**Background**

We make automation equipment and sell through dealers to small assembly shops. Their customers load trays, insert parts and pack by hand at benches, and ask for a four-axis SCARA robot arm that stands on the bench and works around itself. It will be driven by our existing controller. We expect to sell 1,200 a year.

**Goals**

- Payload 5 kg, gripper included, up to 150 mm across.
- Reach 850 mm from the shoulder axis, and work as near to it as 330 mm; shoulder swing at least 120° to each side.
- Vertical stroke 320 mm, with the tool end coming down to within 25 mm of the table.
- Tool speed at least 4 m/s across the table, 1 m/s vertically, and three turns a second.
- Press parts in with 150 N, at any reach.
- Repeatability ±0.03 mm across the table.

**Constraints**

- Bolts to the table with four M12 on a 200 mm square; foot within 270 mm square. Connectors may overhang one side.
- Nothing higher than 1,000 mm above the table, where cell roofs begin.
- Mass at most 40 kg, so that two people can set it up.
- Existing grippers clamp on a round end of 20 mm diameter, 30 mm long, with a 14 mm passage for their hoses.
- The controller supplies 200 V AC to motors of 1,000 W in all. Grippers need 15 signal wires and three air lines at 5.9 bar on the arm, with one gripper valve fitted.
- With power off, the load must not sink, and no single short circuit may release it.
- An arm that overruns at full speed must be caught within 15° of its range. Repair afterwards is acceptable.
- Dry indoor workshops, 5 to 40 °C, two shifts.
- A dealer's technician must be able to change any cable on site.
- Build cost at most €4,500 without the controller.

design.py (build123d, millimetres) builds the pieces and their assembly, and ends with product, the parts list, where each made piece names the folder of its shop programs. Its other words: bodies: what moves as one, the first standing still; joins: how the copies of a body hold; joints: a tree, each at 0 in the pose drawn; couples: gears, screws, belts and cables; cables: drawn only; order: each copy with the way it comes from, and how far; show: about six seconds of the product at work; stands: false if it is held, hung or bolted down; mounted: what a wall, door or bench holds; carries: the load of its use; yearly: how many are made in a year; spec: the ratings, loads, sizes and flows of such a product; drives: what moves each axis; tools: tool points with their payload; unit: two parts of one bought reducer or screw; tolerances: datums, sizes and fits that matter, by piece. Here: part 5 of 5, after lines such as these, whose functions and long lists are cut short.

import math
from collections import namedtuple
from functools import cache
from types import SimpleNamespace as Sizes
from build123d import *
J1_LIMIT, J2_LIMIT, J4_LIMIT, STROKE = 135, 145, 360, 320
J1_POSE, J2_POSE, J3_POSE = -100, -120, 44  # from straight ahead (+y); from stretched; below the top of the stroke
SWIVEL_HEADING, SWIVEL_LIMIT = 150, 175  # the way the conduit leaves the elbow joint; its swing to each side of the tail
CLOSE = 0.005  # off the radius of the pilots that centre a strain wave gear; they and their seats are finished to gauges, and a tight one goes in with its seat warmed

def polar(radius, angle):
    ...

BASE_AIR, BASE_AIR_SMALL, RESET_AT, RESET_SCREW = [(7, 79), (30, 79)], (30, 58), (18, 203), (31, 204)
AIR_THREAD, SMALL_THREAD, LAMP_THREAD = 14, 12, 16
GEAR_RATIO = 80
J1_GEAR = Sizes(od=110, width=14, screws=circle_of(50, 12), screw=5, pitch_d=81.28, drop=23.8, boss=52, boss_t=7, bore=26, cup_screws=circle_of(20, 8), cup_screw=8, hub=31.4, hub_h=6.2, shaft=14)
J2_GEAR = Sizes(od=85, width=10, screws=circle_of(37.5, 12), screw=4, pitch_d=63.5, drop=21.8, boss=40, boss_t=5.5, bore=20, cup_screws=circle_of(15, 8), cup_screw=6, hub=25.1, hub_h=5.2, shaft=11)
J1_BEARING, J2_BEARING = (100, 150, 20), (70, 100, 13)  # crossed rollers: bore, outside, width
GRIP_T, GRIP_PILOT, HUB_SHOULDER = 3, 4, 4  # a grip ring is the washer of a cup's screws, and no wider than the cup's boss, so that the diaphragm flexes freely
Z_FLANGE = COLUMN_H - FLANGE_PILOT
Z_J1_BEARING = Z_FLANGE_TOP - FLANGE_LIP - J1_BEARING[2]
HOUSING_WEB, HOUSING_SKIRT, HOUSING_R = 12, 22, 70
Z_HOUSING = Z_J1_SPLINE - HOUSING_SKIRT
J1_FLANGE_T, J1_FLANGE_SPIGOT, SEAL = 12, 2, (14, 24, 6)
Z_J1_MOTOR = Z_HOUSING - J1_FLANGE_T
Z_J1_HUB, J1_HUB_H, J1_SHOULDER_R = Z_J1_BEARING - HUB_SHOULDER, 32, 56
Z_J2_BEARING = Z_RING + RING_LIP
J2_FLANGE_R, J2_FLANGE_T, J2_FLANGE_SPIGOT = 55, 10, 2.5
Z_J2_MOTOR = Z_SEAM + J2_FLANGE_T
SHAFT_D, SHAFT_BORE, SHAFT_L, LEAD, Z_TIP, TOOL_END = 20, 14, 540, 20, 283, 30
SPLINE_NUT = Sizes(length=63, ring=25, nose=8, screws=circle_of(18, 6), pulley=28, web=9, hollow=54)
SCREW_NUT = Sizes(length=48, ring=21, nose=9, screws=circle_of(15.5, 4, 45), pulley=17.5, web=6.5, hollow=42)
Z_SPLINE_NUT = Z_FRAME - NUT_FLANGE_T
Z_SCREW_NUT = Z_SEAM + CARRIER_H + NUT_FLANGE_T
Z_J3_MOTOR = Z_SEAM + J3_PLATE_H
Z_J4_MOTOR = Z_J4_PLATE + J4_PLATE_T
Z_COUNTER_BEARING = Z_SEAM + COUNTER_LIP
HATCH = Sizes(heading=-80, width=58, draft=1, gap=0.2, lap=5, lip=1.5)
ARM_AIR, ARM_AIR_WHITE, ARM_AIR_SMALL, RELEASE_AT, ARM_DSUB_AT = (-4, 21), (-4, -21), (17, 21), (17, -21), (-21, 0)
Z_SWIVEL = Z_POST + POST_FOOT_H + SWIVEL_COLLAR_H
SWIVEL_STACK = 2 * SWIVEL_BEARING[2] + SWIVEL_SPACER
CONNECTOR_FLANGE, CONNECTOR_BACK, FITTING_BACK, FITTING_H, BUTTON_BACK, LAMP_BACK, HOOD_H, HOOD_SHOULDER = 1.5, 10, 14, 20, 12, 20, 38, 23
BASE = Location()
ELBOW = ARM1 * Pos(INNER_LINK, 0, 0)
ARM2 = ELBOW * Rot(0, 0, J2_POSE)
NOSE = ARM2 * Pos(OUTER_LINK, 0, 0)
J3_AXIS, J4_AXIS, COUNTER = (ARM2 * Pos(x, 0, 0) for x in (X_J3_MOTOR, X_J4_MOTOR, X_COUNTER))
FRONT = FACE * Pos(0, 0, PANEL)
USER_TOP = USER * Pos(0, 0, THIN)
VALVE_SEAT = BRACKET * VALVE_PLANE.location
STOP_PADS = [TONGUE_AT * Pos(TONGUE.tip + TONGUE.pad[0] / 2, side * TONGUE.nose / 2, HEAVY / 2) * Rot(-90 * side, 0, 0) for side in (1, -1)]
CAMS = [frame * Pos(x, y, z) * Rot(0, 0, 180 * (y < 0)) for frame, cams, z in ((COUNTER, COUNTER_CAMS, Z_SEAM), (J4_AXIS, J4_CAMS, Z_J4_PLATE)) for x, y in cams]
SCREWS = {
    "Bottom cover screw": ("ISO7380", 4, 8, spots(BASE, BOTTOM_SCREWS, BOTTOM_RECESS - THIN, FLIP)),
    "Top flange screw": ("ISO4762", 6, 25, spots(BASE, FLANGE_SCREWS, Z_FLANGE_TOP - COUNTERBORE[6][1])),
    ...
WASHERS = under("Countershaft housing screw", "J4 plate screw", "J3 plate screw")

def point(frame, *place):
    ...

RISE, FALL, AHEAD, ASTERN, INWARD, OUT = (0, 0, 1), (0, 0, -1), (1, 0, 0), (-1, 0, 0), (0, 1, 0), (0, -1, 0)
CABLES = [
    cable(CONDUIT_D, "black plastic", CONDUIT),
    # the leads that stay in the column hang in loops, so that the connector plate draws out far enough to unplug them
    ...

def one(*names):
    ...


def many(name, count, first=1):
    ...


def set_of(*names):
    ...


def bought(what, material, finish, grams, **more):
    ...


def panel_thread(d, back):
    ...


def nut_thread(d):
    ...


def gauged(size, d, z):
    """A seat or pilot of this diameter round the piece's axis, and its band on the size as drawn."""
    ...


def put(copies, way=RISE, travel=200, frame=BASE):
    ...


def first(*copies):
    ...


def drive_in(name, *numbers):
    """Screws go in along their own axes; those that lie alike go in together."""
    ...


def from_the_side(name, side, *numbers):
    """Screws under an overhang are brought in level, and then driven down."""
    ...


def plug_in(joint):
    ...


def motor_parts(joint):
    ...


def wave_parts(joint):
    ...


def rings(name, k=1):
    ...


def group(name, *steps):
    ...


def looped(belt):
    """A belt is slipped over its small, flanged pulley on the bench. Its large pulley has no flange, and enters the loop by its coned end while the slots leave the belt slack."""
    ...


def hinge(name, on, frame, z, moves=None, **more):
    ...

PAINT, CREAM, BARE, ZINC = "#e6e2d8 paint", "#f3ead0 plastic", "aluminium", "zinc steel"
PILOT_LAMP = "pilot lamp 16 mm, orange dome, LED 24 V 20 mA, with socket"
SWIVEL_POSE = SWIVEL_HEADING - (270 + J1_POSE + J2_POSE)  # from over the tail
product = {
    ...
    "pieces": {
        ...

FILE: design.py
        "Push button": bought("panel push button 12 mm, momentary, with a make and a break contact, 24 V 1 A, with socket", "brass", "#e8e4d8 plastic", 8, threads=panel_thread(SMALL_THREAD, BUTTON_BACK)),
        "Fitting nut": bought("panel nut M14 x 1", "brass", "nickel", 2.5, threads=nut_thread(AIR_THREAD)),
        "Small nut": bought("panel nut M12 x 1", "brass", "nickel", 1.5, threads=nut_thread(SMALL_THREAD)),
        "Lamp nut": bought("panel nut M16 x 1", "brass", "nickel", 3, threads=nut_thread(LAMP_THREAD)),
        "Lamp": bought(PILOT_LAMP, "PC", "#ece6d6 plastic", 12, threads=panel_thread(LAMP_THREAD, LAMP_BACK)),
        "Lamp lens": bought(PILOT_LAMP, "PC", "#e2621c plastic", 3),
        "Y connector": bought("plug-in Y connector for air tubes, 6 mm stem", "PBT", "#9b958a plastic", 8),
        "Gripper valve": bought("solenoid valve 5/2, 24 V 1 W, with fittings", "aluminium", "#8c877c steel", 120),
        **{name: {"bought": f"{standard} M{d}x{length}", "finish": "blackened steel" if standard in ("ISO4762", "ISO4026") else ZINC} for name, (standard, d, length, _) in SCREWS.items()},
    },
    "bodies": {
        "base": one("Base"),
        "J1 rotor": one("J1 motor rotor") + wave_parts("J1") + set_of("J1 set screw", "J1 end screw"),
        "inner arm": one("Inner arm", "Shoulder cap", "Elbow cover", "J1 hub", "J1 hub O-ring", "J1 bearing inner ring", "J1 flexspline", "J1 grip ring", "J2 hub", "J2 hub O-ring", "J2 bearing inner ring", "J2 flexspline", "J2 grip ring")
        + one("J1 inner shim", "J2 inner shim", "Stop buffer", "Stop tongue") + many("Stop pad", 2) + many("Dowel", 2, 2) + many("J1 hub washer", 8) + many("J2 hub washer", 8)
        + set_of("Stop pin", "Stop tongue screw", "J1 cup screw", "J1 hub screw", "J2 hub screw", "J2 cup screw", "Elbow cover screw"),
        "outer arm": one("Outer arm frame", "J2 bearing outer ring", "J2 bearing ring", "J2 circular spline", "J2 motor flange", "J2 flange O-ring", "J2 motor stator", "J2 encoder", "J3 motor plate", "J3 motor stator", "J3 encoder",
                         "J4 motor plate", "J4 motor stator", "J4 encoder", "Countershaft housing", "Countershaft circlip", "Spline nut flange", "Screw nut flange", "Nut carrier", "J3 belt", "J4 first belt", "J4 second belt",
                         "Shaft guard", "Support deck", "Swivel post", "Swivel collar", "Swivel spacer", "Swivel snap ring", "Cover", "Shaft tube", "Tube cap", "Lamp", "Lamp lens", "Lamp nut", "User plate", "User plug",
                         "Y connector", "Rear band", "Valve bracket", "Gripper valve", "J2 outer shim", "J2 motor O-ring", "Cover hatch")
        + many("Cam screw", len(CAMS)) + many("Screw lock", 2, 5) + many("Connector nut", 2, 10) + many("Dowel", 2, 4) + many("Fitting nut", 2, 3) + many("Small nut", 2, 3)
        + [f"{name}-2" for name in ("User socket", "Black air fitting", "White air fitting", "Small air fitting", "Push button", "User wire plug", "Button plug", "Harness bush", "Earth terminal", "Earth screw washer", "Earth screw")]
        + many("Countershaft bearing outer ring", 2) + many("Swivel bearing inner ring", 2) + many("Support leg", 2) + many("Motor plug", 3, 2) + many("Encoder plug", 3, 2) + many("Two-pole plug", 3) + many("Washer", len(WASHERS))
        + set_of("Bearing ring screw", "J2 spline screw", "J2 flange screw", "J2 motor screw", "J2 stop bolt", "Spline nut screw", "Screw nut screw", "Carrier screw", "J3 plate screw", "J4 plate screw",
                 "Countershaft housing screw", "J3 motor screw", "J4 motor screw", "Guard screw", "Band screw", "Bracket screw", "Valve screw", "Cover screw", "User plate screw",
                 "User plug screw", "Swivel post screw", "Swivel set screw", "J2 keeper screw", "Hatch screw"),
        "J2 rotor": one("J2 motor rotor") + wave_parts("J2") + set_of("J2 set screw", "J2 end screw"),
        "J3 rotor": one("J3 motor rotor", "J3 motor pulley") + set_of("J3 set screw"),
        "screw nut": one("Screw nut", "Screw nut pulley") + set_of("Screw pulley screw"),
        "J4 rotor": one("J4 motor rotor", "J4 motor pulley") + set_of("J4 set screw"),
        "countershaft": one("Countershaft", "Countershaft key", "Countershaft pinion", "Countershaft wheel", "Bearing spacer", "End washer") + many("Pinion spacer", 2) + many("Countershaft bearing inner ring", 2)
        + set_of("Countershaft end screw", "Wheel screw"),
        "spline nut": one("Spline nut", "Spline nut pulley") + set_of("Spline pulley screw"),
        "shaft": one("Spline shaft", "Stop collar", "Stop washer", "Top collar", "Top buffer", "Shaft circlip") + set_of("Collar screw", "Top collar screw"),
        "swivel": one("Swivel housing", "Swivel elbow", "Swivel keeper screw") + many("Swivel bearing outer ring", 2),
    },
    "joins": [
        ["Shoulder cap-1", "Inner arm-1", "snap"], ["Tube cap-1", "Shaft tube-1", "press"], ["Shaft tube-1", "Cover-1", "glue"], ["J1 oil seal-1", "J1 motor flange-1", "press"],
        ["Y connector-1", "White air fitting-2", "press"],  # the fitting's collet grips its stem
        ["Swivel snap ring-1", "Swivel post-1", "snap"], ["Stop buffer-1", "Stop pin-1", "press"], *[[copy, "Stop tongue-1", "glue"] for copy in many("Stop pad", 2)],
        ["Harness bush-1", "Connector plate-1", "press"], ["Harness bush-2", "Swivel post-1", "press"],
        ["Dowel-1", "Base-1", "press"], ["Dowel-2", "J1 hub-1", "press"], ["Dowel-3", "J2 hub-1", "press"], *[[copy, "Outer arm frame-1", "press"] for copy in many("Dowel", 2, 4)],
        # each plug is held by its latch
        *[[f"{plug}-{k}", f"J{k} motor stator-1", "press"] for plug in ("Motor plug", "Encoder plug") for k in (1, 2, 3, 4)],
        *[[plug, socket, "press"] for plug, socket in zip(many("Two-pole plug", 3), one("J3 motor stator", "J4 motor stator", "Lamp"))],
        ["Harness plug-1", "Power connector-1", "press"], *[[f"{plug}-{k}", f"{socket}-{k}", "press"] for plug, socket in (("User wire plug", "User socket"), ("Button plug", "Push button")) for k in (1, 2)],
        ["Stop collar-1", "Spline shaft-1", "clamp"], ["Stop washer-1", "Stop collar-1", "glue"], ["Top collar-1", "Spline shaft-1", "clamp"], ["Top buffer-1", "Top collar-1", "glue"], ["Shaft circlip-1", "Spline shaft-1", "snap"],
        ["Countershaft circlip-1", "Countershaft housing-1", "snap"], *[[f"Swivel bearing inner ring-{k}", "Swivel post-1", "press"] for k in (1, 2)],
    ],
    "joints": [
        hinge("J1", "base", BASE, Z_J1_BEARING + J1_BEARING[2] / 2, "inner arm", range=[-J1_LIMIT - J1_POSE, J1_LIMIT - J1_POSE]),
        hinge("J2", "inner arm", ELBOW, Z_J2_BEARING + J2_BEARING[2] / 2, "outer arm", range=[-J2_LIMIT - J2_POSE, J2_LIMIT - J2_POSE]),
        hinge("J4", "outer arm", NOSE, Z_SPLINE_NUT + SPLINE_NUT.ring / 2, "spline nut", range=[-J4_LIMIT, J4_LIMIT]),
        {"name": "J3", "type": "slide", "on": "spline nut", "moves": "shaft", "at": point(NOSE, 0, 0, Z_SPLINE_NUT), "axis": [0, 0, 1], "range": [J3_POSE - STROKE, J3_POSE]},
        hinge("J1 rotor", "base", BASE, Z_J1_MOTOR),
        hinge("J2 rotor", "outer arm", ARM2, Z_J2_MOTOR),
        hinge("screw nut", "outer arm", NOSE, Z_SCREW_NUT - SCREW_NUT.ring / 2),
        hinge("J3 rotor", "outer arm", J3_AXIS, Z_J3_MOTOR),
        hinge("countershaft", "outer arm", COUNTER, Z_COUNTER_BEARING),
        hinge("J4 rotor", "outer arm", J4_AXIS, Z_J4_MOTOR),
        # it has no stop: the conduit, clipped in at both ends, turns it and ends its travel
        hinge("swivel", "outer arm", ARM2, Z_SWIVEL + SWIVEL_STACK / 2, range=[-SWIVEL_LIMIT - SWIVEL_POSE, SWIVEL_LIMIT - SWIVEL_POSE], holds_by="load"),
    ],
    "couples": [
        {"follows": "J1 rotor", "drive": "J1", "ratio": -GEAR_RATIO, "between": one("J1 wave generator", "J1 flexspline"), "unit": True},
        {"follows": "J2 rotor", "drive": "J2", "ratio": GEAR_RATIO, "between": one("J2 wave generator", "J2 flexspline"), "unit": True},
        # the screw nut also turns with J4, one for one, to keep the shaft at its height
        {"follows": "screw nut", "drive": "J3", "ratio": -360 / LEAD, "between": one("Screw nut", "Spline shaft"), "unit": True},
        {"follows": "J3 rotor", "drive": "screw nut", "between": one("J3 motor pulley", "Screw nut pulley"), "belt": "J3 belt-1"},
        {"follows": "countershaft", "drive": "J4", "between": one("Countershaft pinion", "Spline nut pulley"), "belt": "J4 second belt-1"},
        {"follows": "J4 rotor", "drive": "countershaft", "between": one("J4 motor pulley", "Countershaft wheel"), "belt": "J4 first belt-1"},
    ],
    # motor torque x ratio x efficiency (0.75 for the strain wave gears, 0.9 for the belts, 0.8 for belt and screw); peak is three times rated
    # the J3 and J4 drivers give their motors three quarters of their torque, 0.48 and 1.44 N m, which they bear under the closed cover; J4's belts gear down 12.6 to 1
    # top speeds are 3000 rpm at the J1, J2 and J4 motors, and 4125 at J3
    # shaft and payload weigh 58 N, and would sink by turning either nut: the J3 brake holds 250 N, the J4 brake 8 N m against 0.2
    "drives": [
        {"joint": "J1", "by": one("J1 motor stator", "J1 motor rotor"), "rated": 76, "peak": 229, "speed": 225, "brake": False},
        {"joint": "J2", "by": one("J2 motor stator", "J2 motor rotor"), "rated": 38, "peak": 115, "speed": 225, "brake": False},
        {"joint": "J3", "by": one("J3 motor stator", "J3 motor rotor"), "rated": 150, "peak": 450, "speed": 1100, "brake": True, "with": "J4"},
        {"joint": "J4", "by": one("J4 motor stator", "J4 motor rotor"), "rated": 5.4, "peak": 16, "speed": 1430, "brake": True},
    ],
    "tools": [{"on": "Spline shaft-1", "at": point(NOSE, 0, 0, Z_TIP), "payload_kg": 5}],
    "cables": CABLES,
    "order": [
        first("Base-1"),
        put("Dowel-1"),
        group("J1 drive", first("Top flange-1"), put(rings("J1 bearing"), FALL), put("J1 hub-1", FALL), put("J1 outer shim-1", FALL), put("J1 gear housing-1", FALL), *drive_in("Gear housing screw"),
              put("J1 flexspline-1", FALL), put("J1 grip ring-1", FALL), *drive_in("J1 cup screw"), put("J1 circular spline-1", FALL), *drive_in("J1 spline screw"),
              group("J1 motor", first("J1 motor flange-1"), put("J1 oil seal-1"), put("J1 flange O-ring-1"), put(motor_parts("J1"), FALL), *drive_in("J1 motor screw"),
                    put(wave_parts("J1")), *drive_in("J1 end screw"), *drive_in("J1 set screw"), plug_in(1), put("Earth terminal-1", FALL), put("Earth screw washer-1", FALL), *drive_in("Earth screw", 1)),
              put("@J1 motor", FALL), *drive_in("J1 flange screw")),
        put("@J1 drive", travel=250), *drive_in("Top flange screw"), *drive_in("J1 stop bolt"), put("Bottom cover-1", FALL), *drive_in("Bottom cover screw"),
        put("J1 hub O-ring-1"), put("Dowel-2"), put("J1 inner shim-1"),
        group("inner arm", first("Inner arm-1"), *drive_in("Stop pin"), put("Stop buffer-1"), put("Stop tongue-1", FALL), *drive_in("Stop tongue screw"),
              *[put(copy, RISE, 30, frame) for copy, frame in zip(many("Stop pad", 2), STOP_PADS)]),
        put("@inner arm"), put(many("J1 hub washer", 8)), *drive_in("J1 hub screw"), put("Shoulder cap-1"),
        group("elbow", first("Outer arm frame-1"), put("J2 hub-1", FALL), put("J2 outer shim-1", FALL), put(rings("J2 bearing"), FALL), put("J2 bearing ring-1", FALL), *drive_in("Bearing ring screw"),
              put("J2 flexspline-1"), put("J2 grip ring-1"), *drive_in("J2 cup screw"), put("J2 circular spline-1"), *drive_in("J2 spline screw"), put("J2 hub O-ring-1", FALL), put("Dowel-3", FALL),
              put(many("Dowel", 2, 4)), *drive_in("J2 stop bolt"), put("Rear band-1", ASTERN, frame=ARM2), *drive_in("Band screw"), put("Valve bracket-1", FALL), *drive_in("Bracket screw")),
        put("J2 inner shim-1"), put("@elbow"), put(many("J2 hub washer", 8), FALL), *drive_in("J2 hub screw"), put("Elbow cover-1", FALL), *drive_in("Elbow cover screw"),
        group("J2 motor", first("J2 motor flange-1"), put("J2 flange O-ring-1", FALL), put("J2 motor O-ring-1"), put(motor_parts("J2")), *drive_in("J2 motor screw"),
              put(wave_parts("J2"), FALL), *drive_in("J2 end screw"), *drive_in("J2 set screw"), plug_in(2)),
        put("@J2 motor"), *drive_in("J2 keeper screw"),
        put(one("Spline nut flange", "Spline nut"), FALL), *drive_in("Spline nut screw"), put("Spline nut pulley-1"), *drive_in("Spline pulley screw"), put(many("Cam screw", len(CAMS)), travel=40),
        # the countershaft comes with both belts on it, into the open tray; slid forward over its cams, it lets the second belt drop over the nut's pulley in plain view, and that belt is set first
        group("countershaft bearings", first("Countershaft housing-1"), put(rings("Countershaft bearing")), put("Bearing spacer-1"), put(rings("Countershaft bearing", 2)), put("Countershaft circlip-1")),
        group("countershaft", first("Countershaft-1"), put("Countershaft wheel-1", FALL), *drive_in("Wheel screw"), put("J4 first belt-1"), put("Countershaft key-1", AHEAD, 50, ARM2), put("Countershaft pinion-1"),
              looped("J4 second belt-1"), put("Pinion spacer-1"), put("@countershaft bearings"), put("Pinion spacer-2"), put("End washer-1"), *drive_in("Countershaft end screw")),
        put("@countershaft"), put(many("Washer", 4)), *drive_in("Countershaft housing screw"),
        # the first belt's free end then lies open between the ledges, and the motor's small pulley enters it with 12 mm of belt to spare
        group("J4 motor", first("J4 motor plate-1"), put(motor_parts("J4")), *drive_in("J4 motor screw"), put("J4 motor pulley-1", FALL), *drive_in("J4 set screw"), plug_in(4)),
        put("@J4 motor"), put(many("Washer", 4, 5)), *drive_in("J4 plate screw"),
        group("J3 motor", first("J3 motor plate-1"), put(motor_parts("J3")), *drive_in("J3 motor screw"), put("J3 motor pulley-1", FALL), *drive_in("J3 set screw"), looped("J3 belt-1"), plug_in(3)),
        put("@J3 motor"),
        # the screw nut never leaves its shaft: carrier and pulley slide on over the tool end, and the shaft's straight tracks then enter the spline nut, whose balls are caged
        group("screw", first(*one("Spline shaft", "Screw nut flange", "Screw nut")), put("Nut carrier-1", FALL, 300), *drive_in("Screw nut screw"), put("Screw nut pulley-1", FALL, 300), *drive_in("Screw pulley screw"),
              put("Top buffer-1"), put("Top collar-1"), put("Shaft circlip-1"), *drive_in("Top collar screw")),
        put("@screw", travel=350), *drive_in("Carrier screw"), put(many("Washer", 4, 9)), *drive_in("J3 plate screw"),
        put("Shaft guard-1", FALL), *drive_in("Guard screw"), put("Stop washer-1", FALL), put("Stop collar-1", FALL), *drive_in("Collar screw"),
        put("Earth terminal-2"), put("Earth screw washer-2"), *drive_in("Earth screw", 2),
        # support, user plate and swivel are built on the bench; the finished harness is drawn through them plug by plug, and its slit bush closed round it
        group("user plate", first("User plate-1"), put("User socket-2"), put(many("Screw lock", 2, 5)), put(many("Connector nut", 2, 10), FALL),
              *[step for part, nut in (("Black air fitting-2", "Fitting nut-3"), ("White air fitting-2", "Fitting nut-4"), ("Small air fitting-2", "Small nut-3"), ("Push button-2", "Small nut-4")) for step in (put(part), put(nut, FALL))]),
        group("support", first("Swivel post-1"), put("Swivel collar-1"), *drive_in("Swivel set screw"), put(rings("Swivel bearing")), put("Swivel spacer-1"), put(rings("Swivel bearing", 2)), put("Swivel snap ring-1"),
              put("Swivel housing-1"), *drive_in("Swivel keeper screw"), put("Swivel elbow-1"), put("Harness bush-2", FALL),
              put("@user plate", FALL), put("Support deck-1", FALL), put(many("Support leg", 2), FALL), *drive_in("Swivel post screw"), put(["User wire plug-2", "Button plug-2"], FALL)),
        put("@support"), from_the_side("J2 flange screw", 1, 1, 2), from_the_side("J2 flange screw", -1, 3, 4), put("Cover hatch-1", (*polar(1, HATCH.heading), 0), 100, ARM2), *drive_in("Hatch screw"),
        # the cover goes on last, over the finished arm and past the elbow, and comes off the same way
        group("cover", first("Cover-1"), put(one("Lamp", "Lamp lens")), put("Lamp nut-1", FALL), put("Two-pole plug-3", FALL)),
        put("@cover", travel=400), *drive_in("Cover screw"), *drive_in("User plate screw"), put("Shaft tube-1", travel=300), put("Tube cap-1"),
        put("User plug-1"), *drive_in("User plug screw"), put("Y connector-1"), put("Gripper valve-1", frame=VALVE_SEAT, travel=50), *drive_in("Valve screw"),
        group("connector plate", first("Connector plate-1"), put("Power connector-1", INWARD), put(one("Signal connector", "User socket"), OUT), *drive_in("Connector screw"), put(many("Screw lock", 4), OUT), put(many("Connector nut", 9), INWARD),
              *[step for part, nut in (("Black air fitting-1", "Fitting nut-1"), ("White air fitting-1", "Fitting nut-2"), ("Small air fitting-1", "Small nut-1"), ("Push button-1", "Small nut-2")) for step in (put(part, OUT), put(nut, INWARD))],
              put("Earth bar-1", INWARD), *drive_in("Earth bar screw"), *drive_in("Earth stud"),
              *[put(many(name, 3, k), INWARD) for name, k in (("Earth nut", 1), ("Earth bar terminal", 1), ("Earth stud washer", 1), ("Earth nut", 4))],
              put(one("Harness plug", "User wire plug", "Button plug"), INWARD), put(many("Board standoff", 4), INWARD), *drive_in("Standoff screw"), put("Relay board-1", INWARD), *drive_in("Board screw"),
              put("Harness bush-1", INWARD), put("Base elbow-1", OUT), *drive_in("Base elbow screw"), put(many("Base elbow nut", 4), INWARD)),
        put("@connector plate", OUT, 80), *drive_in("Connector plate screw"),
    ],
    "show": [
        {"move": {"J1": 35, "J2": 60, "swivel": -60, "J3": 30}, "seconds": 1},
        {"move": {"J3": -200, "J4": 90}, "seconds": 0.7},
        {"move": {"J3": 30}, "seconds": 0.6},
        {"move": {"J1": 115, "J2": 175, "swivel": -175, "J4": -180}, "seconds": 1.4},
        {"move": {"J3": -240}, "seconds": 0.7},
        {"move": {"J3": 0}, "seconds": 0.6},
        {"move": {"J1": 0, "J2": 0, "swivel": 0, "J4": 0}, "seconds": 1.4},
    ],
    # the seats and pilots that centre the strain wave gears
    "tolerances": {name: {"general": "ISO 2768-mK", "features": features} for name, features in {
        "Top flange": [gauged("H6", J1_BEARING[1], J1_BEARING[2] / 2)],
        "J1 gear housing": [gauged("js6", J1_BEARING[1] - 2 * CLOSE, (Z_FLANGE + Z_J1_BEARING) / 2 - Z_HOUSING), gauged("H6", J1_GEAR.od, HOUSING_SKIRT / 2)],
        "J1 motor flange": [gauged("js6", J1_GEAR.od - 2 * CLOSE, J1_FLANGE_T + J1_FLANGE_SPIGOT / 2)],
        "J1 hub": [gauged("h6", J1_BEARING[0] - CLOSE, J1_HUB_H / 2)],
        "J1 grip ring": [gauged("js6", J1_GEAR.bore - CLOSE, GRIP_T + J1_GEAR.boss_t)],
        "J2 motor flange": [gauged("js6", J2_GEAR.od - 2 * CLOSE, J2_FLANGE_SPIGOT / 2)],
        "J2 grip ring": [gauged("js6", J2_GEAR.bore - CLOSE, GRIP_T + J2_GEAR.boss_t)],
    }.items()},
    "stands": False,
    "mounted": ["Base-1"],
    "carries": [{"on": ["Spline shaft-1"], "newtons": 49}],
    "spec": {
        "grams": 31000,
        "volts": 200,
        "watts": 1000,
        "flows": [{"of": "air", "bar": 5.9, "in": point(FRONT, *BASE_AIR[0], FITTING_H - 2), "out": point(USER_TOP, *ARM_AIR, FITTING_H - 2), "bore": 4}],
        "mates": [["Base-1", "holes 200"]],
        "loads": [{"on": "Spline shaft-1", "newtons": 150, "way": [0, 0, 1], "at": point(NOSE, 0, 0, Z_TIP)}],  # the push with which it inserts a part
    },
}
